**Background**

A wholesaler supplies toy chains that reopen the price every year. It needs a foldable camera quadcopter for beginners, who fly it outdoors in dry weather, land it hard and carry it in a jacket or school bag. It is a cheap product: every piece and every minute of assembly counts, but broken arms must not turn into returned aircraft.

The maker is a toy moulder. Its moulds fill no edge thinner than 0.5 mm. The line assembles by hand with screwdrivers, and soldering is done beforehand on a bench.

**Goals**

- Film at any angle from level to straight down (90°), set from the handset in flight.
- Fly for 12 minutes (0.2 h) on a charge, at about 30 W from a 3.7 V supply.
- Give up to 1 N of thrust at each rotor.
- Fold by hand, without tools, into 160 x 115 x 80 mm.
- Show the pilot at dusk which end is the front.
- Sense obstacles ahead, behind and on both sides. This function is sold as an extra, so the owner must be able to add or remove it.
- Let a repairer change a broken arm with a screwdriver and no soldering.
- Answer the handset at 80 m and send its picture to a phone at 25 m.

**Constraints**

- 200,000 aircraft a year.
- Take-off mass below 250 g, where the lightest legal class ends.
- The battery comes out without tools, can't be put in the wrong way round, and charges from a 5 V adapter through a micro-USB B cable.
- The power key must cut all drives even if the software hangs.

**Design reasoning**

## What the bag and the battery demand

I budget 166 g, or 1.63 N, so each rotor carries 0.41 N in hover. Full thrust is 4 x 1 N, about 2.5 times the weight.

A cell of 3.7 V and 1.8 Ah holds 6.66 Wh. At 30 W that is 13.3 minutes to empty, so 12 minutes uses 90% of it. There is no power to waste, and hover power falls as the rotor grows. The bag pulls the other way.

| Choice | Option | Outcome |
|---|---|---|
| Arms | Rigid | The motors sit 186 mm apart across the craft; the bag allows 115. Fails. |
| | Folding, all at one level | Front and rear arms want the same strip beside the body. With pivots 60 mm apart, each arm could be only 30 mm long. Fails. |
| | Folding, at two levels | Rear pivots 20 mm lower; 75 mm arms pass over each other. **Chosen** |
| Propellers | One piece, 123 mm | On a folded front arm, turned lengthwise, it makes the package 184 mm long. Fails. |
| | Two hinged blades | They lie back along the arm. **Chosen** |
| Rotor | 100 mm | Ideal hover power goes with 1/diameter: 23% more, so 37 W and under 11 minutes. Fails. |
| | 123 mm | Tips pass the front shoulders with 1.4 mm to spare in plan; a wider rotor would need longer arms. **Chosen** |

The front and rear discs overlap by 1 mm in plan. The 20 mm step in height keeps them apart too.

## Rotors

Ideal power at full thrust is 1^1.5 / √(2 x 1.2 x 0.0118) = 5.9 W a rotor. With a blade efficiency of 0.6 that is 9.9 W, or 9 mN m at 10,500 rpm. A direct-drive 1503 outrunner gives 11 mN m at its peak. Hover needs about 3.7 mN m, and the motor holds 6 all day. No gears are needed.

Diagonal rotors turn the same way, and diagonal arms fold the same way round. The front right and rear left arms are therefore one shape, and the other two its mirror image: two arm mouldings serve four corners. Each blade turns freely on a shoulder screw, and spin throws it out straight.

## Arm hinges without a lock to fumble

Each arm's eye turns on a post of the lower shell. A 12 mm steel screw runs up through the post into the upper shell, so the post is held at both ends. A coil spring of 10 N/mm, squeezed by 1.9 mm, presses the eye on its pad with 19 N.

- **Against folding:** friction is about 19 N x 0.3 x (2.8 + 2.45) mm = 30 N mm. The motor's reaction is 11 N mm at most. A sprung finger also clicks behind a tooth on the eye and keeps the open arm on its stop.
- **Against rocking:** hover lifts with 0.41 N x 78 mm = 32 N mm, and the spring holds 19 N x 3.15 mm = 60. At full thrust the lift is 78 N mm, against about 72 with the arm's own weight. The arm can then tip within the bore's 0.15 mm play until the post stops it.
- **Strength:** near the root, 1 N x 61 mm on a section modulus of about 29 mm³ gives 2 MPa; ABS yields near 40 and bears about 10 in fatigue. Crashes will break arms; flight won't.

The arm is a channel, open below and closed by a cover. On the front arms the cover carries the landing leg as well, which saves a piece and its screws. The rear of the craft stands on feet under the belly.

## Camera that looks down

The camera head turns on two journals in a split yoke. A 2 g servo lies inside the head, and its flatted shaft is pinched in one cheek, so there is no linkage. A head of about 8 g with its weight 5 mm off the axis needs 0.4 N mm plus friction; the servo gives 10 lasting. The head isn't stabilised. That would need more axes and motors than a cheap product bears.

## Battery that goes in one way

The pack slides in at the tail on rails and meets two blades at the tunnel's end. Bevelled top corners refuse it upside down. Its grip ribs, 35.5 mm across, refuse it backwards, since the tunnel is about 34 mm wide. A moulded latch catches the belly cover. The cell has 1.1 mm to swell. Full throttle draws about 16 A, and short bursts while speeding up draw 20, which the plug is rated to carry.

## Obstacle sensing as an extra

Four infrared emitters and a receiver sit in a pod that plugs into a keyed well in the roof. Skids and crush ribs carry it, so a knock doesn't reach the four pins.

## Materials and processes

At 200,000 a year every plastic piece earns its mould.

| Pieces | Material | Process | What it asks of the shape |
|---|---|---|---|
| Shells, belly, nose, key, arms, covers, yoke, head, pod, battery case | ABS | Injection moulding | Walls mostly 1.1 to 1.3 mm, draft, halves that open along one line |
| Headlight lenses, motor light diffusers | PC | Injection moulding | Clear; gate kept off the visible face |
| Blades | PA6 | Injection moulding | Trailing edge 0.5 mm, the least that fills |
| Hinge springs | Spring steel | Coiled | Two active coils in 3.9 mm |
| Main, battery, pod and light boards | FR4 | Etched and populated | Plugs for leads that part in service |
| Motors, servo, cameras, video board, cell, connectors, 58 screws | – | Bought | Standard sizes |

The motor screws have a nylon patch, because liquid thread lock would craze the ABS arm.

## Leads through moving joints

Three phase leads and two light leads run in each arm's channel, bend round the pivot and rise through a notch in the eye. A loop inside the body pays out the fold, and all five end in one plug. The servo and camera leads leave through the hollow left journal. The power key works a main switch through its own latch, with no software between. The receiver and the video board each have a 31 mm quarter-wave aerial.

## Assembly and repair

1. Screw the nose, with its lamps, to the lower shell.
2. Set the finished arms on their posts, and a spring on each.
3. Fit the camera in its yoke from below, then the main board and the battery contacts.
4. Close the upper shell, and drive its screws and the pivot screws from below.
5. Fit the belly cover with the video board, then blades, pod and battery.

To change an arm, the repairer takes out the battery and 12 screws, lifts off the belly and the roof, unplugs their leads where they are in the way, and pulls the arm's one plug.

## Check against the brief

| Target | Verdict |
|---|---|
| Tilt 90° | Met: level to straight down |
| 12 minutes at 30 W | Missed on the first count: only about 11 min at 190 g. At 166 g it would be 13.3 min to empty, to be tested |
| 1 N a rotor | To be tested; the motor has the torque on paper |
| Folded 160 x 115 x 80 mm | Met: 142 long at the camera's worst tilt, about 100 wide, 68.6 high |
| Front visible at dusk | Two headlights in front, lights under the motors; their colours aren't set in the model yet and must tell front from rear; visibility to be tested |
| Obstacles on four sides, removable | Directions and plug met; sensing range to be tested |
| Arm changed without soldering | Met: 12 screws and one plug |
| 80 m control, 25 m picture | To be tested |
| Below 250 g | Met on estimate: 166 g budgeted, about 190 g on a first count |
| Battery out by hand, one way in, micro-USB | Met: thumb latch, bevels and 35.5 mm ribs; the pack's own socket charges it at 1.8 A |
| Key cuts all drives | Met by the circuit: motors and servo are all fed through the main switch |
| Hard landings | Not shown: the loads on legs, arms and posts have to be worked out, then drop-tested |
| 200,000 a year, cheap | Processes suit the volume; not costed: moulds, pieces and assembly minutes must be priced before release |

**Weak spots**

- A first count of the pieces comes nearer 190 g than 166. Power goes with mass to the 1.5, so that would cut the flight to about 11 minutes. Before release, 190 - 166 = 24 g must come out of the mouldings to bring back 30 W and the 13.3 minutes. The ABS pieces weigh about 78 g together, so that is 31% of them: thinned evenly, walls of 1.1 to 1.3 mm would shrink to about 0.75 to 0.9 mm. Which walls can give that much, and how the screw bosses, arm hinges and battery latch must change with them, has still to be worked out, and the thinner walls must be tested in hard landings. The model doesn't have this change yet: its mouldings still have the thicker, heavier walls.
- The arms can tip slightly in a full-throttle climb. To stop it, the spring must press with over (78 - 12) / 3.15 = 21 N, so it must be longer than 6.0 mm when free; the model still has 5.8.
- The front blade tips have only 1.4 mm beside the shoulders in plan. The play of hinge and blade and the moulding tolerances must still be added up; if they use up the gap, all four arms must grow, since front and rear share their mouldings.

design.py (build123d, millimetres) builds the pieces and their assembly, and ends with product, the parts list, where each made piece names the folder of its shop programs. Its other words: bodies: what moves as one, the first standing still; joins: how the copies of a body hold; joints: a tree, each at 0 in the pose drawn; after: joints that move first; holds_by: the pair that keeps a setting, or hand, or load; stops: copies that meet at the end of a range; followers: pushed along until they touch; springs: their two ends; cables: drawn only; order: each copy with the way it comes from, and how far; show: about six seconds of the product at work; comes_out: pulls right out; limbs: a latch, tab or flap that bends as part of its piece; yearly: how many are made in a year; spec: the ratings, loads, sizes and flows of such a product; drives: what moves each axis; tools: tool points with their payload; balances: it walks, flies, swims or balances. Part 1 of 3:

FILE: design.py
"""Folding brushless camera quadcopter. The nose points to -y; left and right are as seen from the front."""

import functools
import math

from build123d import *


# Mouldings and their screws
WALL, THIN = 1.3, 1.1
DRAFT, FINE_DRAFT, SHUT_OFF = 1, 0.6, 3  # degrees: on walls, on fits, and where the halves of a mould meet
SCREW_D, PILOT_D, CLEAR_D, HEAD_ROOM_D, BOSS_D, PILOT_DEPTH = 1.7, 1.35, 1.9, 3.7, 3.6, 4.8

# Body
FRONT_SEAM_Z, DECK_Z, HULL_Z, BELLY_Z = 40, 22.5, 7.9, 2.4
NOSE_Y, SHOULDER_Y, WAIST_Y, SEAM_FOOT_Y, HULL_Y = -59.5, -26.7, -12, 11, -48
NOSE_FLAT_X, NOSE_SWEEP = 11, 10  # the nose's seam is straight in the middle and swept forward over the hoods
NOSE_X, SHOULDER_X, WAIST_X = 30.2, 29.9, 19.4
SHOULDER_Z = 31.2  # underside of the shoulders
TAIL_R, TAIL_LEAN = 49, 18  # the tail is an arc about the origin
TUNNEL_X, TUNNEL_Y, TUNNEL_BEVEL = 17, -28.1, 1.8  # the battery tunnel's half width and end; its bevelled top corners refuse a pack that is upside down
GUIDE_Y, GUIDE_PLAY = (-25, -21, -13), 0.1  # the pads that centre the pack before it meets the blades: their end, the top and the foot of their ramp
EAR = [(15, 9.5), (28.8, 22.8, 1), (28.8, 33.5, 1), (15, 48)]
EAR_Z, EAR_EDGE_Z, EAR_SLOPE, EAR_ROOF, EAR_BACK_LEAN = 11.2, 24.4, 38, 2.4, 19
VENTS = [[(21.2, 21.4), (26.2, 23.8), (26.2, 24.4), (21.2, 24.4)], [(21.2, 25.3), (27, 25.3), (27, 27.3), (21.2, 27.3)],
         [(21.2, 28.2), (27, 28.2), (27, 30.2), (21.2, 30.2)], [(21.2, 31.1), (26, 31.1), (26, 31.6), (21.2, 35.2)]]
VENT_DEPTH = 1.1
# Roof rows: y, crown height, then valley, inner crease, ridge and edge as (x, z), and how far the hood's two flanks swell
ROOF = [(-65, 42.4, (11.6, 42.1), (19.6, 48.2), (21.5, 48.5), (30.9, 38.2), 1.1, 3),
        (-54, 45.4, (10.8, 45), (18.4, 48.4), (20, 48.6), (31.3, 39.2), 0.5, 1.5),
        (-43, 48, (10, 47.5), (14, 49.4), (18, 49.7), (31.5, 40.8), 0.2, 0.6),
        (-32, 50.4, (9.2, 49.9), (10.6, 50.3), (16.4, 50.4), (31.5, 41.2), 0.02, 0.3),
        (-21, 52.2, (8.4, 51.6), (10.2, 51.4), (15.3, 50.6), (31.5, 39), 0.01, 0.3),
        (-10, 52.4, (8, 51.8), (10, 51.5), (14.6, 50.5), (31.5, 34), 0.01, 0.3),
        (2, 50.6, (8, 50), (10, 49.7), (14.3, 48.7), (31.5, 28), 0.01, 0.3),
        (14, 47.6, (8, 47), (10, 46.7), (14.1, 45.7), (31.5, 22), 0.01, 0.3),
        (26, 44.2, (8, 43.6), (10, 43.3), (14, 42.3), (31.5, 17), 0.01, 0.3),
        (38, 40.8, (8, 40.2), (10, 39.9), (13.8, 39), (31.5, 13), 0.01, 0.3),
        (51, 37, (8, 36.4), (10, 36.1), (13.6, 35.2), (31.5, 9), 0.01, 0.3)]
DIMPLE_AT, DIMPLE_RINGS, DIMPLE_RIDGE, DIMPLE_DEPTH = (23.8, -50.2), (4.2, 3, 1.8), 0.6, 0.25
SCOOP = [(18.6, -55.6, 5.2), (29, -55.6, 5.2), (29.2, -44), (33, -40), (33, -14), (20.5, -14), (17.6, -26), (18.8, -40)]  # the shallow facet on each shoulder
SHELL_SCREWS = [(24.6, -49.6, FRONT_SEAM_Z), (9, 35, 33.4)]  # x, y and the height at which the bosses meet
BELLY_SCREW, BELLY_EAR_SCREW, BELLY_LEAN, RAIL_X, FEET_Y = (13.2, -35, 15.5), (21.2, 36.6), 22, 11, ((-44.5, -39), (35, 42))
BELLY_VENTS, VENT_PITCH, VENT_W, BELLY_VENT_Y = 5, 3.4, 1.6, ((-44, -36), (-6, 10), (14, 32))  # the first row lies under the video board
INLETS, INLET_H = (-1, 0, 1, 2), 5  # slots in the hull's front wall that lead air to the video board, counted from the middle
BUTTON_Y, BUTTON_D, BUTTON_Z, BUTTON_SLOPE = 9.5, 9, 48.9, 14
BUTTON_SEAT_Z, BUTTON_TRAVEL, BUTTON_SLACK = 45, 0.25, 0.4  # with the slack, the shut shell never holds the key down

# Nose and headlights
LAMP_X, LAMP_Y, HOOD_R, HOOD_FRONT_R, LENS_R, LENS_H = 21.5, -73.3, 8.7, 8.2, 7.1, 2.8
BRIDGE_Y, BRIDGE_Z, BRIDGE_BLEND, NOSE_SCREW = -67, (44.1, 41), (3, 1.2), (6.5, 37.6)  # blends into the hoods: on top and in front
LENS_FLAT, LAMP_BOARD_R, SMALL_BOARD_T = 6.7, 6.3, 0.8

# Arms, in their own frame: the origin on the pivot at the top of the eye, x along the bar
FRONT_PIVOT, REAR_PIVOT, FRONT_SWEEP, REAR_SWEEP, FOLD = (24, -32, 39.5), (24.6, 28.4, 19.5), 18.3, 20.7, 104
MOTOR_X, BAR_Y, NECK_W, ARM_LEAN, CRANK = 74.7, -6.1, 7.6, 1.5, 39
BAR_ROOT_Y = (-11.1, -2.3)  # the bar's two sides where it leaves the crank
BAR_WALL, CRANK_WALL = 1.5, 1.8
EYE_R, EYE_H, EYE_PLATE, EYE_BORE, SLEEVE_R, POST_D, POST_PROUD, EYE_GAP = 4.6, 6.5, 1.6, 4.1, 3.2, 3.95, 0.7, 0.3
# A steel screw runs up through each post into the upper shell, so the post is held at both ends
PIVOT_HEAD_Z, LONG_SCREW = -7.8, 12
SPRING_D, SPRING_WIRE, SPRING_COILS, SPRING_FREE, SPRING_H = 5.6, 0.7, 2, 5.8, 3.9  # the roof leaves room for two active coils only
SPRING_SEAT_Z, SPRING_ROOM_D = -0.6, 5.8
SPRING_TOP_Z = SPRING_SEAT_Z + SPRING_H
SEAT_R, SEAT_Z, SEAT_PLATE, SEAT_BOTTOM_Z, LOOP_REACH, LOOP_H = 10.2, -6.3, 2, -13.2, 13, 2.8
STEP, STEP_H, BAR_CHAMFER = ((13.2, -10.1), (17, -2.1)), 2, 1
ARM_TOP = [(18, STEP_H), (65, SEAT_Z)]
ARM_UNDER = [(14, -EYE_H), (26, -10.6), (64, SEAT_BOTTOM_Z)]
COVER_T, ROOT_SCREW, SEAT_SCREW_R = 1.2, (11.7, -6.1), 6.6
LEG_X, LEG_TOP, LEG_FOOT = 4.6, (7, 6.2), (4.2, 3.8)
# The detent, a finger on the shell behind a tooth on the eye, presses the open arm on its stop and holds 0.01 N m more; the motor gives 0.011 at most
DETENT_ANGLE, CROWN_R, LUG_SPAN = 155, 4.55, (100, 156)
FINGER = [(-7.1, 4.8, 6.1, -4.5, 1.5), (2, 4.89, 6.01, -0.8, 1.3), (3.4, 4.9, 6, -0.78, 1.28)]  # sections: height, inner and outer face, both edges
TOOTH_Z, TOOTH_ANGLE, TOOTH_R, TOOTH_FLANK, TOOTH_LEAD_IN = (2.2, 3.4), 143, 5.4, 48, 30
WIRE_NOTCH, WIRE_FLANK, WIRE_R = (168, 243), 2.3, 3.85
WIRES_AT_EYE = [(-4.85, 182), (-4.1, 193), (-3.35, 204), (-2.7, 214), (-2.15, 222)]  # height beside the sleeve, and angle in the notch
WIRE_LOOP_Y = -34  # where a front arm's leads turn back to their plug

# Motors, their lights and the blades
BELL_R, BELL_Z, BELL_TOP_Z, BELL_PLATE, STATOR_R, STATOR_Z, STATOR_H = 9, 2.9, 9.8, 1.6, 7.5, 4.1, 3
BASE_R, BASE_H, MOTOR_HOLES_R, SHAFT_D, BEARING_D, BEARING_H, BEARING_Z = 6, 2.6, 4.5, 2, 5, 1.5, (1.2, 6.2)
DIFFUSER_R, RING_BOARD_R = 9.9, (6.1, 8.9)
BLADE_PIVOT_R, HUB_D, HUB_H, HUB_GAP, SHOULDER_D, BLADE_HEAD, BLADE_THREAD = 5, 6.2, 4.5, 0.1, 2.4, (4.4, 0.8), 1.6
# Blade rows: distance from the pivot, leading and trailing edge, height of the chord's middle, pitch, thickness
BLADE = [(1.8, 1.9, 1.9, 2.6, 12, 1.8), (4.5, 3.6, 3, 2.7, 16, 1.5), (8, 5.5, 5, 2.9, 18, 1.4), (12, 6.5, 6.7, 2.9, 19, 1.3),
         (17, 6.8, 7.7, 2.9, 18, 1.25), (23, 6.8, 8.1, 2.9, 16, 1.2), (30, 6.6, 7.9, 2.8, 14, 1.1), (38, 6, 7.1, 2.7, 12, 1),
         (46, 5, 5.5, 2.6, 10.5, 0.9), (52, 4, 4.1, 2.5, 9.5, 0.85), (56.5, 3, 2.8, 2.4, 9, 0.8)]
BLADE_EDGE, BLADE_CAMBER, BLADE_TIP_R = 0.5, 0.03, 2  # camber as a share of the chord; the trailing edge is the least land that the mould fills
AEROFOIL = [(0.03, 0.48), (0.12, 0.83), (0.32, 1), (0.6, 0.8), (0.85, 0.36), (1, 0)]  # share of the chord, and of the thickness
BLADE_SWING = (-127, 130)
ROTOR_POSE = {"front right": (62, 7, -7), "rear left": (72, -7, 10), "front left": (114, -12, 7), "rear right": (95, 18, 11)}

# Camera head, in its own frame on the tilt axis, and its yoke
TILT_Y, TILT_Z, TILT_POSE, TILT_RANGE = -68.2, 16.8, 8, 90
HEAD = [(9.8, -10, 1.6), (10.3, -1.5), (13, 6.4, 1.6), (10.2, 10, 1.6)]
HEAD_FRONT, HEAD_BACK, BEZEL_T, BEZEL_BAR = 11.1, 7.5, 1.2, 1.1
DRUM_R, DRUM_X, JOURNAL_R, JOURNAL_X, JOURNAL_BORE_R = 7.4, 17, 2.9, 19.3, 1.9
LENS_Z, DUMMY_LENS, HEAD_SCREW = -4.3, (6, 5.5, 5.6), (6.6, -6.7)
SERVO_X, SERVO_W, SERVO_TOP, SERVO_SHAFT_D, SERVO_FLATS, SERVO_END_X = (-6.5, 8.3), 6.4, 8.4, 3, 2, 23.6
CAMERA_W, CAMERA_H, CAMERA_LENS_D, POCKET_PLAY = 8, 2.4, 6, 0.08
PANEL, PANEL_DEPTH = [(7.6, -7.9, 0.8), (7.9, -3.2), (0, -0.9)], 0.2  # the sunk field round the lens
CAMERA_SEAT = HEAD_FRONT - PANEL_DEPTH - THIN
CHEEK_R, CHEEK_X, DOME_R, DOME_X, CHEEK_SCREW_Y, CHEEK_SCREW_Z = 8.5, (18.3, 24), 6.9, 27, -5.4, 1.3
YOKE_H, YOKE_BAR_Y, YOKE_SCREW, YOKE_WIRE_X = 3.4, (13.1, 19.4), (6, 16.2), -13.5

# Obstacle module, in its own frame on the seam
MODULE_AT, MODULE_W, MODULE_H, MODULE_FRONT, MODULE_BACK, MODULE_TAPER = (0, -9.7, 60.5), 25, 13, 23.2, 11, 3.3
DOME_D, DOME_H, DOME_PROUD = 4.8, 4.8, (1, 1.6)
NECK, NECK_KEY, NECK_Z, MODULE_BOARD, MODULE_BOARD_Z = (11.4, 5.4), (1.2, 0.8), -11.6, (15.4, -17, 5.6), -3.8
SKID_X, SKID_Y, CRUSH_RIB = 4.5, ((-14, -3.4), (3.4, 7)), (3.6, 1.2, 0.04)  # the module lies on skids, and ribs grip its neck: x, diameter, bite
LEG_PITCH, LEG_W, LEG_REACH, RECEIVER_PITCH, RECEIVER_LEG_Y = 2.54, 0.5, 2.5, 2, -2.9  # the legs of a radial 5 mm package, as they are bent
HEADER, HEADER_PITCH, SOCKET_Z, SOCKET_H = (8.4, 2.4), 2, 47, 4.3

# Battery and boards
PACK_X, PACK_Y, PACK_Z, PACK_SPLIT_Z, PACK_R, PACK_BEVEL = 16.75, -27, (8, 22.3), 14.9, 54, 1.8
GRIP_Y, GRIP_H, GRIP_TOP_Z = (47.6, 50), 1, 18
CELL, CELL_Y, CELL_TABS_X, TAPE = (30, 58, 10), -10.9, 6, (20, 30, 1)  # the shut case leaves the cell 1.1 to swell
PACK_BOARD, PACK_BOARD_AT, CELL_PADS, SOCKET_PINS = (15.45, -4.9, 8.1), (0, -20.8, 11.2), [(1.2, 3.4), (-12.8, 1.6)], [(2.5, -0.2), (-2.5, -0.2)]
BOARD_CLAMPS, CHARGE_LAMPS_Y, THERMISTOR_PADS, THERMISTOR_AT = [(-10, 1), (10.5, 1), (-1.5, -1), (9, -1)], 6.2, [(-0.5, 6.7), (-2.3, 6.7)], (-1.4, 18.4)  # clamps: x, and rear or front edge
SOCKET_BODY, BLADE_T, BLADE_H, FUNNEL = (6.1, 3.6), 0.5, 2.4, 0.5
LATCH_W, LATCH_T, LATCH_Y, LATCH_Z, BARB_W, BARB_Y, BARB_H, THUMB_RIDGE = 14, 1.6, (30, 39, 58), 6.2, 6, 46.9, 1.5, 1.5  # y: root, end of its crank, tip
LATCH_LIFT, LATCH_BEND_Y, LATCH_STOP_Z = 7, 33, 10.4  # degrees, the line about which it seems to turn, and its stop
KEEL_Y = (0, 8)  # the ramp of the ribs that stiffen the latch's root; with them 3.5 N on its tip frees the pack
CONTACT_X, CONTACT_Z, CONTACT_BODY, CONTACT_FLOAT = 2.5, 13.4, (10, 3, 5), 0.2  # a short plug, whose live tails stay clear of the video board's heat sink
MAIN_BOARD, MAIN_BOARD_Z, MAIN_BOARD_T, MAIN_BOARD_SCREWS, MAIN_BOARD_PROP = (16.5, -45.2, 28.6), 31, 1, [(9, -42.2), (12.5, 24.8)], (14.2, -11)
# The leads, and where they meet the boards
POWER_WIRE, PHASE_WIRE, THIN_WIRE, CAMERA_WIRE, RIBBON = 1.8, 0.7, 0.5, 1.2, (6, 0.3)
ARM_PLUG_X, ARM_PLUG_PITCH, ARM_PLUG_Y = 13.3, 2.5, (-22.2, 3.2)  # JST EH, five ways; pin 1 is the outermost
BATTERY_PADS, AERIAL_PAD, BAROMETER_AT = [(0, 26.4), (-6.6, 26.4)], (15, -4.8), (-8.5, -5)
PLUGS = {"right headlight": (13.7, -41.4), "left headlight": (-13.7, -41.4), "servo": (-3.9, -42.3), "video": (3.4, -42.3), "module": (-0.5, -36.6)}
LAMP_PADS, RING_PAD_ANGLES = [(-1, -2.4), (1, -2.4)], (173, 187)
SWITCH_W, SWITCH_H, SWITCH_BODY_H, SWITCH_STEM_D = 6, 5, 3.5, 3.5
VIDEO_BOARD, VIDEO_AT, VIDEO_SCREW, DOWN_CAMERA_Y = (20, 15, 0.8), (0, -38, 8.2), (7, 5), -17
VIDEO_CHIP, VIDEO_SOCKETS, SINK, SINK_FINS = (5, -2.4, 1), {"camera": (-1.2, -0.4), "power": (-5.5, -3)}, 10, 5

SIDES = (1, -1)
SUB = Mode.SUBTRACT


def slope(degrees):
    return math.tan(math.radians(degrees))


def polar(radius, degrees, x=0, y=0):
    return x + radius * math.cos(math.radians(degrees)), y + radius * math.sin(math.radians(degrees))


def along(line, x):
    """Height at x of a line given by its corners; level beyond its ends."""
    for (x0, z0), (x1, z1) in zip(line, line[1:]):
        if x0 <= x <= x1:
            return z0 + (z1 - z0) * (x - x0) / (x1 - x0)
    return line[0][1] if x < line[0][0] else line[-1][1]


def rect(x0, x1, y0, y1, r=0):
    (x0, x1), (y0, y1) = sorted((x0, x1)), sorted((y0, y1))
    return [(x0, y0, r), (x1, y0, r), (x1, y1, r), (x0, y1, r)]


def whole(half):
    """An outline from its right half."""
    return half + [(-p[0], *p[1:]) for p in reversed(half) if p[0]]


def outline(points, inset=0, z=0):
    """A closed wire through corners (x, y) or (x, y, radius), anticlockwise, moved inward by inset (one value, or one a corner)."""
    corners, spots = [], [Vector(p[0], p[1], z) for p in points]
    for k, (p, spot) in enumerate(zip(points, spots)):
        a, b = (spot - spots[k - 1]).normalized(), (spots[(k + 1) % len(spots)] - spot).normalized()
        by, turn = inset[k] if isinstance(inset, list) else inset, math.atan2(a.cross(b).Z, a.dot(b))
        inward = Vector(-a.Y - b.Y, a.X + b.X).normalized()
        spot += inward * (by / math.cos(turn / 2))
        r = max(p[2] - math.copysign(1, turn) * by, 0.2) if len(p) > 2 and p[2] else 0
        run = r * math.tan(abs(turn) / 2)
        corners.append((spot - a * run, spot + inward * math.copysign(r / math.cos(turn / 2) - r, turn), spot + b * run))
    edges = []
    for before, (start, middle, end) in zip(corners[-1:] + corners, corners):
        if (start - before[2]).length > 1e-6:
            edges.append(Edge.make_line(before[2], start))
        if (end - start).length > 1e-6:
            edges.append(Edge.make_three_point_arc(start, middle, end))
    return Wire(edges)


def drawn(points, z0, z1, lean=DRAFT, inset=0, on=Plane.XY):
    """A drafted extrusion: the outline holds at z0 and narrows by lean toward z1."""
    foot = Face(outline(points, inset, z0))
    with BuildPart(mode=Mode.PRIVATE) as feature:
        if lean:
            loft([foot, Face(outline(points, inset + abs(z1 - z0) * slope(lean), z1))], ruled=True)
        else:
            extrude(foot, amount=z1 - z0, dir=(0, 0, 1))
    return on * feature.solid()


def pin(x, y, z0, z1, d, lean=0, on=Plane.XY):
    """A round boss or core pin: d across at z0, narrowing by lean toward z1."""
    foot = Plane((x, y, z0), x_dir=(1, 0, 0), z_dir=(0, 0, math.copysign(1, z1 - z0)))
    h = abs(z1 - z0)
    return on * (Solid.make_cone(d / 2, d / 2 - h * slope(lean), h, foot) if lean else Solid.make_cylinder(d / 2, h, foot))


def turned(profile, axis=Axis.Z):
    """A solid of revolution from its half section: (radius, z) about Z, or (x, radius) about X."""
    with BuildPart(mode=Mode.PRIVATE) as feature:
        with BuildSketch(Plane.XZ if axis == Axis.Z else Plane.XY):
            make_face(outline(profile).edges())
        revolve(axis=axis)
    return feature.solid()


def sector(a0, a1, z0, z1, lean=0):
    """All round the z axis between two angles, as far as a hinge reaches."""
    return drawn([(0, 0), polar(9, a0), polar(9, (a0 + a1) / 2), polar(9, a1)], z0, z1, lean)


def pair(solid):
    return [solid, solid.mirror(Plane.YZ)]


def cut(*solids):
    add(list(solids), mode=SUB)


# ---------------------------------------------------------------- Body

def roof_section(row, inset):
    y, crown, valley, crease, ridge, edge, inner_swell, outer_swell = row
    spots = [Vector(x, y, z) for x, z in ((-valley[0], valley[1]), valley, crease, ridge, edge)]
    swells = (crown - valley[1], inner_swell, 0.03, outer_swell)
    normals = [Vector(a.Z - b.Z, 0, b.X - a.X).normalized() for a, b in zip(spots, spots[1:])]
    middles = [(a + b) / 2 + n * (swell - inset) for a, b, n, swell in zip(spots, spots[1:], normals, swells)]
    leans = [math.degrees(2 * math.atan(2 * swell / (b - a).length)) for a, b, swell in zip(spots, spots[1:], swells)]
    for k in range(1, 5):
        m = normals[k - 1].rotate(Axis.Y, leans[k - 1])
        n = normals[k].rotate(Axis.Y, -leans[k]) if k < 4 else m
        spots[k] -= (m + n) * (inset / (1 + m.dot(n)))
    flip = lambda p: Vector(-p.X, p.Y, p.Z)
    right = [(spots[k], middles[k], spots[k + 1]) for k in (1, 2, 3)]
    arcs = [[flip(p) for p in reversed(arc)] for arc in reversed(right)] + [(flip(spots[1]), middles[0], spots[1])] + right
    foot = Vector(spots[4].X, y, 0)
    lines = [(spots[4], foot), (foot, flip(foot)), (flip(foot), flip(spots[4]))]
    return Wire([Edge.make_three_point_arc(*arc) for arc in arcs] + [Edge.make_line(*line) for line in lines])


@functools.cache
def roof(inset=0):
    return Solid.make_loft([roof_section(row, inset) for row in ROOF])


def below_seam(lift=0):
    """All that lies under the seam between the two shells."""
    seam = [(-100, -30), (100, -30), (100, DECK_Z + lift), (SEAM_FOOT_Y, DECK_Z + lift), (WAIST_Y, FRONT_SEAM_Z + lift), (-100, FRONT_SEAM_Z + lift)]
    return drawn(seam, -70, 70, 0, on=Plane.YZ)


def past_tail(z0, z1, r, lean):
    """All that lies behind the tail's arc, which has radius r at z0."""
    return drawn(rect(-40, 40, 36, 70), z0, z1, 0) - pin(0, 0, z0, z1, 2 * r, lean)


def ahead_of_seam(back=0, lean=0):
    """All that lies ahead of the nose's seam, moved back by so much; the face leans back below the shells' seam, or above it if lean is negative."""
    plan = whole([(45, -90), (45, NOSE_Y - (45 - NOSE_FLAT_X) * slope(NOSE_SWEEP)), (NOSE_FLAT_X, NOSE_Y)])
    return Solid.make_loft([outline(plan, -back + (z - FRONT_SEAM_Z) * slope(lean), z) for z in (20, 60)], ruled=True)


def ear_slope(drop=0):
    x = EAR[1][0]
    return Plane((x, 0, EAR_EDGE_Z - drop), z_dir=(slope(EAR_SLOPE), 0, 1))


@functools.cache
def upper_body(inset=0):
    """The upper shell as one solid that runs on past the nose's seam, or with an inset the room in it."""
    low, high = DECK_Z - 2, 56
    rim = whole([(NOSE_X, ROOF[0][0] + 0.5 - inset), (SHOULDER_X, SHOULDER_Y, 2.5),
                 (WAIST_X + (FRONT_SEAM_Z - DECK_Z) * slope(DRAFT), WAIST_Y, 3), (WAIST_X, SEAM_FOOT_Y), (WAIST_X, 50)])
    seam_z = [FRONT_SEAM_Z if p[1] <= WAIST_Y else DECK_Z for p in rim]
    with BuildPart() as body:
        add(Solid.make_loft([outline(rim, [inset + (z - s) * slope(DRAFT) for s in seam_z], z) for z in (low, high)], ruled=True))
        add(roof(inset), mode=Mode.INTERSECT)
        ear = drawn(EAR, low, high - 20, 3, inset - 2 * slope(3))
        add(pair(ear.split(ear_slope(EAR_ROOF * inset / WALL), Keep.BOTTOM)))
        (x0, y0, _), (x1, y1) = EAR[2:]
        way = Vector(y1 - y0, x0 - x1).normalized()
        back = Plane((x0, y0, DECK_Z + 1), z_dir=(way.X, way.Y, slope(EAR_BACK_LEAN))).offset(-inset)
        cut(*pair(drawn(rect(5, 40, 25, 60), low, high, 0).split(back, Keep.TOP)))
        cut(past_tail(low, high - 10, TAIL_R - inset * 1.05 + 2 * slope(TAIL_LEAN), TAIL_LEAN))
    return body.part


def module_well(wall=0):
    """The well in the roof that takes the module's neck; the groove for its key lets it in one way round only"""
    (_, y, z), (w, depth), (key_w, key_h) = MODULE_AT, NECK, NECK_KEY
    plan = whole([(key_w / 2, y - depth / 2 - key_h), (key_w / 2, y - depth / 2), (w / 2, y - depth / 2), (w / 2, y + depth / 2)])
    return drawn(plan, z + NECK_Z - 0.1 - wall, 56, -DRAFT, -0.15 - wall)


def module_seat():
    """The skids under the module and the crush ribs in its well, which keep every knock off the header's pins"""
    (_, y, z), (rib_x, d, bite) = MODULE_AT, CRUSH_RIB
    under = lambda reach: z - MODULE_H / 2 + abs(reach) * slope(MODULE_TAPER)
    solids = []
    for y0, y1 in SKID_Y:
        top = Plane((0, y + y0, under(y0)), z_dir=(0, under(y0) - under(y1), y1 - y0))
        solids += pair(drawn(rect(SKID_X - WALL / 2, SKID_X + WALL / 2, y + y0, y + y1), 50, 56, FINE_DRAFT).split(top, Keep.BOTTOM) - roof(WALL / 2))
    rib = turned([(0, -0.2), (d / 2, -0.2), (d / 2 - 0.02, 2.4), (d / 2 - 0.3, 3.2), (0, 3.2)])
    return solids + [Pos(s * rib_x, y + t * (NECK[1] / 2 + d / 2 - bite), z + NECK_Z) * rib for s in SIDES for t in SIDES]


def pivot_bosses():
    """Over each hinge: the boss that the pivot screw draws down on the post, and the crossed ribs that the spring bears on"""
    boss, reach = pin(0, 0, POST_PROUD, 12, POST_D - 0.1, -FINE_DRAFT), SPRING_ROOM_D / 2
    for angle in (0, 90):
        boss += Rot(Z=angle) * drawn(rect(-reach, reach, -0.45, 0.45), SPRING_TOP_Z, 12, -FINE_DRAFT)
    room = upper_body(WALL / 2) + drawn(rect(-40, 40, 20, 35), REAR_PIVOT[2], DECK_Z, 0)  # the rear ones reach below the seam
    return [Pos(arm_place(corner)[0].position) * boss & room for corner in ROTOR_POSE]


def make_upper_shell():
    y = MODULE_AT[1]
    with BuildPart() as shell:
        add(upper_body())
        cut(upper_body(WALL), below_seam())
        cut(ahead_of_seam(0.15, -FINE_DRAFT))
        inner = [pin(s * x, y, z, z + 12, BOSS_D, -DRAFT) for x, y, z in SHELL_SCREWS for s in SIDES]  # screw bosses
        inner.append(pin(0, BUTTON_Y, BUTTON_SEAT_Z + BUTTON_SLACK, 56, BUTTON_D + 2.6, -DRAFT))  # the button's guide
        inner.append(module_well(THIN))
        add([solid & roof(WALL / 2) for solid in inner])
        cut(*[pin(s * x, y, z, z + PILOT_DEPTH, PILOT_D) for x, y, z in SHELL_SCREWS for s in SIDES])
        cut(pin(0, BUTTON_Y, BUTTON_SEAT_Z - 1, 56, BUTTON_D + 0.35, -FINE_DRAFT), module_well())
        cut(drawn(rect(-0.7, 0.7, BUTTON_Y - BUTTON_D / 2 - 2, BUTTON_Y), BUTTON_SEAT_Z, BUTTON_SEAT_Z + 2.6, 0))  # slot for the button's key
        cut(drawn(rect(-HEADER[0] / 2, HEADER[0] / 2, y - HEADER[1] / 2, y + HEADER[1] / 2), SOCKET_Z, SOCKET_Z + SOCKET_H, 0, -0.1))
        add(module_seat())
        # Hinges: room for the springs, bosses and pilot holes; tongues hide the rear springs
        cut(*at_hinges(pin(0, 0, 0, SPRING_TOP_Z, SPRING_ROOM_D)))
        add(pivot_bosses())
        cut(*at_hinges(pin(0, 0, POST_PROUD, PIVOT_HEAD_Z + LONG_SCREW + 0.6, PILOT_D)))
        add(pair(drawn(rect(EAR[1][0] - WALL + 0.2, EAR[1][0] - 0.1, REAR_PIVOT[1] - 1, EAR[2][1] - 1), DECK_Z, REAR_PIVOT[2] + EYE_GAP)))
        for vent in VENTS:
            cut(*pair(drawn(vent, DECK_Z, 36, 0).split(ear_slope(VENT_DEPTH), Keep.TOP)))
        rings = [pin(*DIMPLE_AT, 36, 54, 2 * r) - pin(*DIMPLE_AT, 36, 54, 2 * (r - DIMPLE_RIDGE)) for r in DIMPLE_RINGS]
        cut(*pair(drawn(SCOOP, 36, 54, 0) - [*rings, pin(*DIMPLE_AT, 36, 54, 2 * DIMPLE_RIDGE)] - Pos(Z=-DIMPLE_DEPTH) * roof()))
    return shell.part


def arm_place(corner):
    """Where the arm of that corner lies, and its hand: 1 for arm A, -1 for its mirror image B."""
    end, side = corner.split()
    (x, y, z), sweep = (FRONT_PIVOT, -FRONT_SWEEP) if end == "front" else (REAR_PIVOT, REAR_SWEEP)
    hand = 1 if (end == "front") == (side == "right") else -1
    return (Location((x, y, z), (0, 0, sweep)) if side == "right" else Location((-x, y, z), (0, 0, 180 - sweep))), hand


def at_hinges(solid):
    """A feature drawn in arm A's frame, at all four hinges."""
    return [place * (solid if hand > 0 else solid.mirror(Plane.XZ)) for place, hand in map(arm_place, ROTOR_POSE)]


def arm_slot():
    """The room that an arm's root sweeps. Its two ends are the stops."""
    sill = -EYE_H - EYE_GAP
    ends = [Rot(Z=angle) * drawn(root_outline(17), sill, 4, -SHUT_OFF, -0.01) for angle in (0, FOLD)]
    fan = drawn([(0, 0), *(polar(r, a) for r, a in ((14, -25), (14, 10), (13, 45), (12, FOLD - 30)))], sill, 4, 0)
    return ends[0] + fan + ends[1]


def detent_finger():
    return Rot(Z=DETENT_ANGLE) * Solid.make_loft([outline(rect(*sides, 0.2), z=z) for z, *sides in FINGER], ruled=True)


def shoulder_tub(inset=0):
    top, sections = FRONT_SEAM_Z + 2, []
    for y, x, r in ((ROOF[0][0], NOSE_X, 8.6), (-61, NOSE_X, 8.3), (-54, NOSE_X, 3), (SHOULDER_Y - inset / 3, SHOULDER_X, 2.2), (WAIST_Y + 1.5 - inset * 1.8, WAIST_X - 0.7 + inset, 2.2)):
        section = whole([(x - (FRONT_SEAM_Z - SHOULDER_Z) * slope(2), SHOULDER_Z, r), (x + 2 * slope(2), top + inset)])
        sections.append(Plane.XZ.offset(-y) * outline(section, inset))
    return Solid.make_loft(sections, ruled=True) - ahead_of_seam(inset, FINE_DRAFT)


def hull(inset, floor):
    """The narrow middle of the lower shell from floor upward; it widens toward the top."""
    plan = whole([(WAIST_X, HULL_Y, 3), (WAIST_X, 52)])
    return drawn(plan, floor, FRONT_SEAM_Z + 1, -DRAFT, inset + (DECK_Z - floor) * slope(DRAFT))


def ear_bracket(inset=0):
    bracket = drawn(EAR, DECK_Z + 1, EAR_Z + inset, DRAFT, inset - slope(DRAFT))
    return bracket.split(Plane((TUNNEL_X + inset + 0.3, 0, DECK_Z), z_dir=(1, 0, slope(DRAFT))), Keep.TOP)


def lower_room(inset):
    """The room in the lower shell above its deck and floors."""
    return [hull(inset, DECK_Z + inset - WALL), shoulder_tub(inset), *pair(ear_bracket(inset))]


def shell_counterbores():
    return [pin(s * x, y, z - WALL, z - 15, HEAD_ROOM_D, -DRAFT) for x, y, z in SHELL_SCREWS for s in SIDES]


def pivot_post():
    """The thrust pad and the post that an eye turns on, with a lead-in at its top and a bevel in its root"""
    sill, r = FINGER[0][0], POST_D / 2
    root = r + EYE_H * slope(FINE_DRAFT)
    return turned([(0, sill), (SLEEVE_R + 0.1, sill), (SLEEVE_R + 0.1, -EYE_H), (root + 0.25, -EYE_H), (root, -EYE_H + 0.25), (r, POST_PROUD - 0.4), (r - 0.2, POST_PROUD), (0, POST_PROUD)])


def pivot_holes():
    return at_hinges(pin(0, 0, POST_PROUD, PIVOT_HEAD_Z, CLEAR_D, -FINE_DRAFT) + pin(0, 0, PIVOT_HEAD_Z, PIVOT_HEAD_Z - 1, HEAD_ROOM_D))


def tunnel():
    """The battery's way, which is open to the belly and the tail"""
    section = whole([(TUNNEL_X + (DECK_Z - TUNNEL_BEVEL) * slope(DRAFT), 0), (TUNNEL_X, DECK_Z - TUNNEL_BEVEL), (TUNNEL_X - TUNNEL_BEVEL, DECK_Z)])
    end = Plane((0, TUNNEL_Y, DECK_Z - WALL), z_dir=(0, 1, -slope(DRAFT)))
    return drawn(section, -60, -TUNNEL_Y + 1, 0, on=Plane.XZ).split(end, Keep.TOP)


def front_notches():
    """In the front wall, for the nose's screws and the headlight leads"""
    x, z = NOSE_SCREW
    screw = drawn(rect(x - CLEAR_D / 2, x + CLEAR_D / 2, NOSE_Y - 1, NOSE_Y + 2), z - CLEAR_D / 2, 42, -SHUT_OFF)
    return pair(screw) + pair(drawn(rect(LAMP_X - 2.5, LAMP_X + 2.5, NOSE_Y - 4, NOSE_Y + 1), FRONT_SEAM_Z - 2.5, 42, 0))


def make_lower_shell():
    ceiling = DECK_Z - WALL
    with BuildPart() as shell:
        add([hull(0, HULL_Z), shoulder_tub(), *pair(ear_bracket())])
        add(below_seam(), mode=Mode.INTERSECT)
        cut(past_tail(DECK_Z + 1, HULL_Z - 1, TAIL_R, DRAFT))
        cut(*lower_room(WALL))
        cut(*at_hinges(arm_slot()))
        # The tunnel's roof stands on the deck, and ends inside the upper shell's tail
        half = TUNNEL_X - TUNNEL_BEVEL + WALL
        add(drawn(rect(-half, half, TUNNEL_Y - WALL - 0.3, 60), DECK_Z, DECK_Z + WALL, 20) & pin(0, 0, DECK_Z, DECK_Z + WALL, 2 * (TAIL_R - WALL - 0.3), TAIL_LEAN))
        add(at_hinges(pivot_post()) + at_hinges(detent_finger()))
        for s in SIDES:
            # Bosses for the upper shell, and posts for the main board
            for x, y, z in SHELL_SCREWS:
                add(pin(s * x, y, z, (SHOULDER_Z if y < 0 else DECK_Z) + 0.5, HEAD_ROOM_D + 2 * THIN, -DRAFT))
                cut(pin(s * x, y, z, z - 2, CLEAR_D))
            for x, y in MAIN_BOARD_SCREWS:
                add(pin(s * x, y, MAIN_BOARD_Z, DECK_Z - 0.5, BOSS_D, -DRAFT))
                cut(pin(s * x, y, MAIN_BOARD_Z, DECK_Z + WALL + 1, PILOT_D + 0.05, FINE_DRAFT))
            add(pin(s * MAIN_BOARD_PROP[0], MAIN_BOARD_PROP[1], MAIN_BOARD_Z, DECK_Z - 0.5, 1.8, -DRAFT))
            # Lips that locate the upper shell's tail
            add(drawn(rect(s * (half - 0.8), s * 17.8, 37, 41), DECK_Z - 0.5, DECK_Z + 1.8, 0))
        # Battery tunnel with its guide pads, the bay ahead of it and the notch for the contacts
        cut(tunnel(), drawn(rect(-TUNNEL_X, TUNNEL_X, HULL_Y + 1.8, TUNNEL_Y - WALL - 0.3, 1.5), ceiling, 0, -DRAFT))
        face = PACK_X + GUIDE_PLAY + (PACK_SPLIT_Z - HULL_Z) * slope(FINE_DRAFT)
        pad = [(face, GUIDE_Y[0]), (TUNNEL_X + 0.8, GUIDE_Y[0]), (TUNNEL_X + 0.8, GUIDE_Y[2]), (TUNNEL_X + 0.45, GUIDE_Y[2]), (face, GUIDE_Y[1])]
        add(pair(drawn(pad, HULL_Z, ceiling, -FINE_DRAFT)))
        cut(drawn(rect(-CONTACT_BODY[0] / 2, CONTACT_BODY[0] / 2, TUNNEL_Y - 4, TUNNEL_Y + 2), CONTACT_Z + CONTACT_BODY[2] / 2 + CONTACT_FLOAT, 0, -FINE_DRAFT, -CONTACT_FLOAT))
        for s in SIDES:
            # Bosses for the yoke and the belly cover
            x, y = BELLY_EAR_SCREW
            add(drawn(rect(s * (WAIST_X - 1), s * x, y - BOSS_D / 2 + 0.1, y + BOSS_D / 2 - 0.1), HULL_Z, EAR_Z + 0.5, -DRAFT))
            hanging = [(YOKE_SCREW[0], TILT_Y + YOKE_SCREW[1], TILT_Z + YOKE_H, SHOULDER_Z, 9), (*BELLY_SCREW, ceiling, PILOT_DEPTH), (*BELLY_EAR_SCREW, HULL_Z, EAR_Z, PILOT_DEPTH)]
            for x, y, z, top, depth in hanging:
                add(pin(s * x, y, z, top + 0.5, BOSS_D, -DRAFT))
                cut(pin(s * x, y, z, z + depth, PILOT_D + 0.05, FINE_DRAFT))
            add(drawn(rect(s * YOKE_SCREW[0] - 0.5, s * YOKE_SCREW[0] + 0.5, TILT_Y + YOKE_SCREW[1] + 1.2, HULL_Y + 0.6), TILT_Z + YOKE_H + 0.5, SHOULDER_Z + 0.5, -FINE_DRAFT))  # web to the yoke's boss
        cut(*shell_counterbores(), *pivot_holes(), *front_notches())
        # Ways for the leads through the deck and from the yoke, and for the cooling air
        cut(drawn([(-6.3, -46.2, 1), (6.3, -46.2, 1), (6.3, -30.4, 1), (-11, -30.4, 1), (-11, -39.8, 1), (-6.3, -39.8, 0.5)], ceiling - 1, DECK_Z + 1, 0))
        cut(drawn(rect(YOKE_WIRE_X + 2.5, YOKE_WIRE_X + 6.5, HULL_Y - 1, HULL_Y + 3), TILT_Z + 2, 0, -DRAFT))
        cut(*[drawn(rect(k * VENT_PITCH - VENT_W / 2, k * VENT_PITCH + VENT_W / 2, HULL_Y - 1, HULL_Y + 3), HULL_Z + INLET_H, 0, -DRAFT) for k in INLETS])
    return shell.part


def belly_body(inset=0):
    shrink = (DECK_Z - HULL_Z) * slope(DRAFT)
    plan = whole([(WAIST_X - shrink, HULL_Y + shrink, 4.5), (WAIST_X - shrink, 56)])
    body = drawn(plan, HULL_Z, BELLY_Z + inset, BELLY_LEAN, inset)
    return body - past_tail(HULL_Z, BELLY_Z - 1, TAIL_R - 0.3 - inset, 5)


def belly_counterbores():
    return pair(pin(*BELLY_SCREW[:2], BELLY_SCREW[2] - WALL, 0, HEAD_ROOM_D, -FINE_DRAFT))


def latch_notch():
    """In the belly cover's back wall, whose sill the latch's barb catches"""
    return drawn(rect(-LATCH_W / 2 - 0.5, LATCH_W / 2 + 0.5, 44, 52), LATCH_Z - 0.1, HULL_Z + 1, -SHUT_OFF)


def make_belly_cover():
    floor, x_rear, y_rear = BELLY_Z + WALL, *BELLY_EAR_SCREW
    with BuildPart() as cover:
        add(belly_body())
        cut(belly_body(WALL))
        for s in SIDES:
            add(drawn(rect(s * RAIL_X - 0.5, s * RAIL_X + 0.5, TUNNEL_Y, 43), HULL_Z, floor - 0.5, -DRAFT))  # the battery slides on these rails
            add([drawn(rect(s * RAIL_X - 1, s * RAIL_X + 1, *ends, 0.9), 0, floor - 0.5, -5) for ends in FEET_Y])
            add(drawn(rect(s * (WAIST_X - 1.2), s * (x_rear + 3), y_rear - 3, y_rear + 3, 1), HULL_Z, HULL_Z - WALL, 0))
            x, y, z = s * BELLY_SCREW[0], *BELLY_SCREW[1:]
            add(pin(x, y, z, floor - 0.5, HEAD_ROOM_D + 2 * THIN, -FINE_DRAFT))
            cut(pin(x, y, z, 0, CLEAR_D), pin(s * x_rear, y_rear, HULL_Z, 0, CLEAR_D))
            x, y = s * VIDEO_SCREW[0], VIDEO_AT[1] + VIDEO_SCREW[1]
            add(pin(x, y, VIDEO_AT[2], floor - 0.5, BOSS_D, -DRAFT))
            cut(pin(x, y, VIDEO_AT[2], floor - 0.3, PILOT_D))
            add(pin(s * 1.5 * VENT_PITCH, VIDEO_AT[1] - VIDEO_BOARD[1] / 2 + 1, VIDEO_AT[2], floor - 0.5, 1.4, -DRAFT))  # the board's front edge lies on these
        cut(*belly_counterbores(), latch_notch())
        # Two ribs keep the battery contacts up in their notch, with the ribbon's way between them; the downward camera's pocket
        add(pair(drawn(rect(RIBBON[0] / 2 + 0.4, CONTACT_BODY[0] / 2 - 0.1, TUNNEL_Y - 1.5, TUNNEL_Y - 0.3), CONTACT_Z - CONTACT_BODY[2] / 2 - CONTACT_FLOAT, floor - 0.5, -DRAFT)))
        pocket = rect(-CAMERA_W / 2, CAMERA_W / 2, DOWN_CAMERA_Y - CAMERA_W / 2, DOWN_CAMERA_Y + CAMERA_W / 2)
        add(drawn(pocket, floor - 0.5, floor + 2, 0, -0.1 - THIN))
        cut(drawn(pocket, floor + 1, floor + 3, 0, -0.1), pin(0, DOWN_CAMERA_Y, 0, HULL_Z, CAMERA_LENS_D + 0.3))
        with BuildSketch(Plane.XY.offset(BELLY_Z)):
            for y0, y1 in BELLY_VENT_Y:
                with Locations((0, (y0 + y1) / 2)), GridLocations(VENT_PITCH, 0, BELLY_VENTS, 1):
                    SlotOverall(y1 - y0, VENT_W, rotation=90)
        extrude(amount=WALL, mode=SUB)
    return cover.part


def nose_body(inset=0):
    """Both lamp hoods and the bridge between them, or with an inset the room behind the lamp seats."""
    back, front = -NOSE_Y - 1, -LAMP_Y - (inset and LENS_H + 1 + inset)
    taper = math.degrees(math.atan((HOOD_R - HOOD_FRONT_R) / (NOSE_Y - LAMP_Y)))
    hood = pin(LAMP_X, FRONT_SEAM_Z, back, front, 2 * (HOOD_R - inset), taper, on=Plane.XZ)
    ends = [(back, BRIDGE_Z[0], 0), (-BRIDGE_Y - inset, BRIDGE_Z[1] + inset / 3, 2.6 - inset / 3)]
    sections = [Plane.XZ.offset(y) * outline(whole([(17, SHOULDER_Z + 0.8 + rise), (17, top + 2.6), (11, top - 0.1, 4), (0, top + 0.1, 60)]), inset) for y, top, rise in ends]
    return [*pair(hood), Solid.make_loft(sections, ruled=True)]


def make_nose():
    with BuildPart() as nose:
        add(nose_body())
        fillet(nose.faces().sort_by(Axis.Y)[:2].edges(), 0.4)
        on_hoods = lambda kind: [e for e in nose.edges().filter_by(kind) if abs(e.center().X) > LAMP_X - HOOD_R and e.length > 5]
        fillet([e for e in on_hoods(GeomType.BSPLINE) if e.center().Z > FRONT_SEAM_Z], BRIDGE_BLEND[0])
        fillet([e for e in on_hoods(GeomType.CIRCLE) if abs(e.center().Y - BRIDGE_Y) < 0.01], BRIDGE_BLEND[1])
        cut(*nose_body(THIN))
        add(ahead_of_seam(0, FINE_DRAFT), mode=Mode.INTERSECT)
        for s in SIDES:
            x, z = s * NOSE_SCREW[0], NOSE_SCREW[1]
            add(pin(x, z, -NOSE_Y + 0.02, -BRIDGE_Y - 0.6, BOSS_D, -DRAFT, on=Plane.XZ))
            cut(pin(x, z, -NOSE_Y, -NOSE_Y + PILOT_DEPTH, PILOT_D, on=Plane.XZ))
            seats = ((2 * LENS_R, LENS_H, 0), (2 * LAMP_BOARD_R + 0.6, LENS_H + 1, 3), (7.6, LENS_H + 3, 2))  # lens, board, leads
            cut(*[pin(s * LAMP_X, FRONT_SEAM_Z, -LAMP_Y, -LAMP_Y - depth, d, lean, on=Plane.XZ) for d, depth, lean in seats])
    return nose.part


def make_headlight_lens():
    r, h = LENS_R - 0.1, LENS_H
    with BuildPart() as lens:
        add(turned([(r - 1.2, 0), (r - 0.3, 0), (r, 0.3), (r, h), (r - 0.6, h), (r - 0.9, h - 0.4), (4.9, h - 0.4), (4.7, h), (4.1, h), (3.9, h - 0.4),
                    (2.9, h - 0.4), (2.7, h - 0.1), (2.3, h - 0.1), (2.1, h - 0.4), (1.4, h + 0.2, 1.5), (0, h + 0.2), (0, h - 1.4), (r - 1.2, h - 1.4)]))
        cut(drawn(rect(-4, 4, LENS_FLAT, LENS_R), 0, h, 0))
    return lens.part


def make_headlight_board():
    with BuildPart() as board:
        with BuildSketch():
            Circle(LAMP_BOARD_R)
            with Locations(*LAMP_PADS):
                Circle(0.3, mode=SUB)
        extrude(amount=SMALL_BOARD_T)
    return board.part


def button_top(drop=0):
    return Plane((0, 0, BUTTON_Z - BUTTON_SEAT_Z - drop), z_dir=(0, slope(BUTTON_SLOPE), 1))


def make_power_button():
    stem = MAIN_BOARD_Z + MAIN_BOARD_T + SWITCH_H - BUTTON_SEAT_Z
    with BuildPart() as button:
        add(pin(0, 0, 0, 7, BUTTON_D, DRAFT).split(button_top(), Keep.BOTTOM))
        add(pin(0, 0, 0, -1, BUTTON_D + 2))  # the flange keeps it under the roof
        add(drawn(rect(-0.5, 0.5, -BUTTON_D / 2 - 0.8, -BUTTON_D / 2 + 0.5), 0, 1.8, 0))  # the key keeps its slope in line with the roof
        cut(pin(0, 0, -1, 7, BUTTON_D - 2 * THIN, DRAFT).split(button_top(WALL), Keep.BOTTOM))
        add(pin(0, 0, stem, 5, 2.2, -DRAFT).split(button_top(WALL / 2), Keep.BOTTOM))
        cut((pin(0, 0, 0, 7, 6) - pin(0, 0, 0, 7, 4.8)).split(button_top(DIMPLE_DEPTH), Keep.TOP))
    return button.part


# ---------------------------------------------------------------- Arms, motors and blades

def bar_side(side, x):
    return along([(8, BAR_ROOT_Y[side > 0]), (MOTOR_X - SEAT_R, BAR_Y + side * NECK_W / 2)], x)


def root_outline(end):
    """The eye, the crank and the bar as far as x = end."""
    corner = lambda side: polar(EYE_R * math.sqrt(2), 180 - CRANK - 45 * side)
    bend = lambda side: (corner(side)[0] + (corner(side)[1] - BAR_ROOT_Y[side > 0]) / slope(CRANK), BAR_ROOT_Y[side > 0])
    return [(*corner(1), EYE_R), (*corner(-1), EYE_R), (*bend(-1), 4), (end, bar_side(-1, end)), (end, bar_side(1, end)), (*bend(1), 7)]


def arm_outline():
    """The whole arm in plan: the root and the bar, which flares into the round motor seat."""
    root, flare = root_outline(0), 50
    neck = MOTOR_X - (SEAT_R - NECK_W / 2 * math.cos(math.radians(flare))) / math.sin(math.radians(flare))
    seat = [(*polar(SEAT_R / math.cos(math.radians(35)), a, MOTOR_X, BAR_Y), SEAT_R) for a in (-105, -35, 35, 105)]
    return root[:3] + [(neck, BAR_Y - NECK_W / 2, 4.5), *seat, (neck, BAR_Y + NECK_W / 2, 4.5)] + root[5:]


def band(lower, upper):
    """All between two side-view lines, across the whole arm."""
    ends = lambda line: [(-40, line[0][1]), *line, (130, line[-1][1])]
    return drawn(ends(lower) + ends(upper)[::-1], -50, 50, 0, on=Plane.XZ)


def lifted(line, by):
    return [(x, z + by) for x, z in line]


def arm_walls(part=1, plus=0):
    """The wall's thickness at each corner of the outline: thin round the eye and the seat, thickest outside the crank."""
    return [part * wall + plus for wall in (THIN, THIN, CRANK_WALL, BAR_WALL, *[THIN] * 4, BAR_WALL, BAR_WALL)]


def arm_prism(part):
    return Solid.make_loft([outline(arm_outline(), arm_walls(part, (z + EYE_H) * slope(ARM_LEAN)), z) for z in (SEAT_BOTTOM_Z - 1, 3)], ruled=True)


def arm_room(inset):
    """The wire channel, and the eye's open back."""
    part = inset / THIN
    roof_line = [(19, -EYE_PLATE * part), (22, along(ARM_TOP, 22) - WALL * part), (ARM_TOP[1][0], SEAT_Z - SEAT_PLATE * part)]
    back = Rot(Z=-CRANK) * drawn([(-8, -8), (SLEEVE_R + 0.8, -8), (SLEEVE_R + 0.8, 0), (1, 0), (1, 8), (-8, 8)], -EYE_PLATE, -EYE_H - 1, -SHUT_OFF)
    return [arm_prism(part) & band([(0, -20)], roof_line), back]


def detent_tooth():
    """A lug on the eye, and the tooth that overhangs from its top."""
    (z, top), root = TOOTH_Z, CROWN_R - 0.3
    lug = turned([(SLEEVE_R, -EYE_PLATE), (CROWN_R - 0.05, -EYE_PLATE), (CROWN_R, z), (CROWN_R - 0.02, top), (SLEEVE_R + 0.1, top)]) & sector(*LUG_SPAN, -EYE_H, top)
    hold, lead_in = ((TOOTH_R - root) / slope(a) for a in (TOOTH_FLANK, TOOTH_LEAD_IN))
    apex = TOOTH_R + 0.4 / math.cos(math.radians((TOOTH_FLANK + TOOTH_LEAD_IN) / 2)) - 0.4
    plan = [(apex, 0, 0.4), (root, hold), (root - 0.5, hold), (root - 0.5, -lead_in), (root - 0.15, -lead_in)]
    return [lug, Rot(Z=TOOTH_ANGLE) * drawn(plan, z, top, 0)]


def cover_screws():
    return [ROOT_SCREW] + [polar(SEAT_SCREW_R, a, MOTOR_X, BAR_Y) for a in (60, -60)]


def motor_screws():
    return [polar(MOTOR_HOLES_R, a, MOTOR_X, BAR_Y) for a in (0, 120, 240)]

@functools.cache
def make_arm_a():
    with BuildPart() as arm:
        add(arm_prism(0) & band(ARM_UNDER, ARM_TOP))
        (x0, y0), (x1, y1) = STEP
        cut(drawn([(-15, 2 * y0 - y1), (2 * x0 - x1, 2 * y0 - y1), (3 * x1 - 2 * x0, 3 * y1 - 2 * y0), (-15, 3 * y1 - 2 * y0)], 0, STEP_H + 1, -45))
        for s in SIDES:  # bevels along the top of the bar, which run out at the seat
            sections = []
            for x, bevel in ((12, BAR_CHAMFER), (60, BAR_CHAMFER), (66, -0.9)):
                top = STEP_H + (x - ARM_TOP[0][0]) * (SEAT_Z - STEP_H) / (ARM_TOP[1][0] - ARM_TOP[0][0])
                y = bar_side(s, x) - s * (top + EYE_H) * slope(ARM_LEAN)
                sections.append(Wire.make_polygon([(x, y - s * (bevel + 1), top + 1), (x, y + s * 2, top + 1), (x, y + s * 2, top - bevel - 2 + 1.6 * (bevel < 0))]))
            cut(Solid.make_loft(sections, ruled=True))
        # Guard loop round the tip of the seat
        with Locations((MOTOR_X, BAR_Y, 0)):
            loop = [(0, -SEAT_R - 0.6, 1), (LOOP_REACH + 0.6, -7.2, 9), (LOOP_REACH + 0.6, 7.2, 9), (0, SEAT_R + 0.6, 1)]
            add(drawn(loop, SEAT_BOTTOM_Z, SEAT_BOTTOM_Z + LOOP_H, 0, 0))
            window = [(SEAT_R + 0.4, 0.5, 0.3), (LOOP_REACH - 0.4, 0.5, 0.3), (12, 3.6, 3), (9.8, 6.2, 0.4), (9, 5.5, 0.3), (10.2, 3.1, 3)]
            hole = drawn(window, SEAT_BOTTOM_Z - 1, SEAT_BOTTOM_Z + LOOP_H, 0)
            cut(hole, hole.mirror(Plane.XZ))
        cut(*arm_room(THIN))
        # Eye: the notch for the leads, the sleeve with its webs to the wall and to the root's boss, the detent's tooth, the spring's seat and the bore with its lead-in
        cut(sector(*WIRE_NOTCH, 1, -EYE_PLATE) - pin(0, 0, 1, -EYE_PLATE, 2 * SLEEVE_R))
        add(pin(0, 0, -EYE_PLATE, -EYE_H, 2 * SLEEVE_R, FINE_DRAFT))
        add(Rot(Z=-CRANK) * drawn(rect(1.1, 2.3, 1.5, EYE_R - 0.6), -EYE_PLATE + 0.2, -EYE_H, FINE_DRAFT))
        to_boss = Rot(Z=math.degrees(math.atan2(ROOT_SCREW[1], ROOT_SCREW[0])))
        add(to_boss * drawn(rect(SLEEVE_R - 0.6, math.hypot(*ROOT_SCREW) - 1, -0.55, 0.55), -EYE_PLATE + 0.2, -EYE_H + COVER_T + 0.1, FINE_DRAFT))
        add(detent_tooth())
        cut(pin(0, 0, SPRING_SEAT_Z, 0, SPRING_ROOM_D), sector(*WIRE_NOTCH, 1, SPRING_SEAT_Z))
        cut(pin(0, 0, SPRING_SEAT_Z, -EYE_H, EYE_BORE, -FINE_DRAFT), pin(0, 0, -EYE_H, -EYE_H + 0.5, EYE_BORE + 0.7, 45))
        # Bosses for the cover, pierced right through
        for x, y in cover_screws():
            foot, root = along(ARM_UNDER, x) + COVER_T, (x, y) == ROOT_SCREW
            top = -1 if root else SEAT_Z - SEAT_PLATE + 0.5
            tie = polar(3.1 if root else 3, 75 if root else math.copysign(60, y - BAR_Y), x, y)
            add(pin(x, y, foot, top, 3.2, -DRAFT))
            add(Location((x, y, 0), (0, 0, math.degrees(math.atan2(tie[1] - y, tie[0] - x)))) * drawn(rect(0, math.dist(tie, (x, y)), -0.9, 0.9), foot, top, -DRAFT))
            cut(pin(x, y, foot, 1, PILOT_D))
        cut(pin(*ROOT_SCREW, -0.3, 1, 2))
        # Motor seat: ring for the light board, screw holes and slot for the leads
        cut(pin(MOTOR_X, BAR_Y, SEAT_Z + 1, SEAT_Z - SMALL_BOARD_T, 2 * RING_BOARD_R[1] + 0.3) - pin(MOTOR_X, BAR_Y, SEAT_Z + 1, SEAT_Z - 1, 2 * RING_BOARD_R[0] - 0.3))
        cut(*[pin(x, y, SEAT_Z, SEAT_Z - SEAT_PLATE, 1.8) for x, y in motor_screws()])
        cut(drawn(rect(MOTOR_X - 8.4, MOTOR_X - 2.5, BAR_Y - 1.8, BAR_Y + 1.8, 1), SEAT_Z, SEAT_Z - SEAT_PLATE - 0.5, 0))
    return arm.part


def make_arm_b():
    with BuildPart() as arm:
        add(mirror(make_arm_a(), Plane.XZ, mode=Mode.PRIVATE))
    return arm.part


def make_hinge_spring():
    with BuildPart() as spring:
        with BuildSketch():
            Circle(SPRING_D / 2)
            Circle(SPRING_D / 2 - SPRING_WIRE, mode=SUB)
        extrude(amount=SPRING_H)
    return spring.part


def leg(inset=0):
    """A front leg, or with an inset its hollow."""
    foot_z, top_z = -FRONT_PIVOT[2], SEAT_BOTTOM_Z + (COVER_T if inset else COVER_T / 2)
    ends = ((LEG_X, LEG_TOP, top_z), (LEG_X + 0.6, LEG_FOOT, foot_z + 2 * inset))
    return Solid.make_loft([outline(rect(MOTOR_X + x - a / 2, MOTOR_X + x + a / 2, BAR_Y - b / 2, BAR_Y + b / 2, 1.5), inset, z) for x, (a, b), z in ends], ruled=True)


def arm_cover(hand, with_leg):
    with BuildPart() as cover:
        add(drawn(arm_outline(), -20, 0, 0, arm_walls(plus=0.15)) & band(ARM_UNDER, lifted(ARM_UNDER, COVER_T)))
        cut(Rot(Z=-CRANK) * drawn(rect(-8, SLEEVE_R + 0.3, -8, 8), 0, -20, 0))  # it ends at the sleeve
        cut(drawn(rect(MOTOR_X + SEAT_R - THIN - 0.8, MOTOR_X + SEAT_R, BAR_Y - 5, BAR_Y + 5), 0, -20, 0))  # room for the gate's vestige
        for x, y in cover_screws():
            z = along(ARM_UNDER, x)
            cut(pin(x, y, z, z + 2, CLEAR_D), pin(x, y, z, z + 0.65, 3.1, 45))
        if with_leg:
            add(leg())
            cut(leg(1))
        if hand < 0:
            mirror(about=Plane.XZ, mode=Mode.REPLACE)
    return cover.part


def make_front_arm_cover_a():
    return arm_cover(1, True)


def make_front_arm_cover_b():
    return arm_cover(-1, True)


def make_rear_arm_cover_a():
    return arm_cover(1, False)


def make_rear_arm_cover_b():
    return arm_cover(-1, False)


def make_motor_light_board():
    with BuildPart() as board:
        with BuildSketch():
            Circle(RING_BOARD_R[1])
            Circle(RING_BOARD_R[0], mode=SUB)
        extrude(amount=SMALL_BOARD_T)
    return board.part


def make_motor_light_diffuser():
    r, h = DIFFUSER_R, BASE_H - 0.1  # a little lower than the motor's base, which must seat on the arm
    with BuildPart() as diffuser:
        add(turned([(r - 1.15, 0), (r, 0), (r - 0.1, h, 0.4), (BASE_R + 0.15, h), (BASE_R + 0.15, h - 1.1), (r - 1.25, h - 1.1)]))
    return diffuser.part


def make_motor_stator():
    """The motor's base with its bearing tube and the nine teeth of the stack."""
    with BuildPart() as stator:
        add(turned([(BEARING_D / 2, 0), (BASE_R, 0), (BASE_R, BASE_H), (BASE_R + 0.9, BASE_H), (BASE_R + 0.9, BASE_H + 0.5), (3.2, BASE_H + 0.5), (3.2, 7.7), (BEARING_D / 2, 7.7),
                    (BEARING_D / 2, BEARING_Z[1]), (1.8, BEARING_Z[1]), (1.8, BEARING_Z[0] + BEARING_H), (BEARING_D / 2, BEARING_Z[0] + BEARING_H)]))
        with BuildSketch(Plane.XY.offset(STATOR_Z)):
            Circle(STATOR_R)
            Circle(STATOR_R - 0.6, mode=SUB)
            with PolarLocations(STATOR_R, 9, 20):
                Rectangle(2, 1, mode=SUB)
            with PolarLocations(5, 9):
                Rectangle(4, 1.2)
        extrude(amount=STATOR_H)
        cut(*[pin(*polar(MOTOR_HOLES_R, a), 0, BASE_H, 1.6) for a in (0, 120, 240)])
    return stator.part


def make_motor_winding():
    with BuildPart() as winding:
        coil = drawn(rect(-1.3, 1.3, STATOR_Z - 0.7, STATOR_Z + STATOR_H + 0.7, 1), 3.9, STATOR_R - 0.65, 0, on=Plane.YZ)
        with PolarLocations(0, 9):
            add(coil)
        add(pin(0, 0, STATOR_Z - 0.7, STATOR_Z - 0.1, 8.4) - pin(0, 0, 0, 9, 6.4))  # the links from coil to coil
        with PolarLocations(0, 9):
            cut(drawn(rect(3, 8, -0.6, 0.6), STATOR_Z, STATOR_Z + STATOR_H, 0))
    return winding.part


def make_motor_bearing():
    with BuildPart() as bearing:
        add(pin(0, 0, 0, BEARING_H, BEARING_D))
        cut(pin(0, 0, 0, BEARING_H, SHAFT_D + 0.04))
    return bearing.part
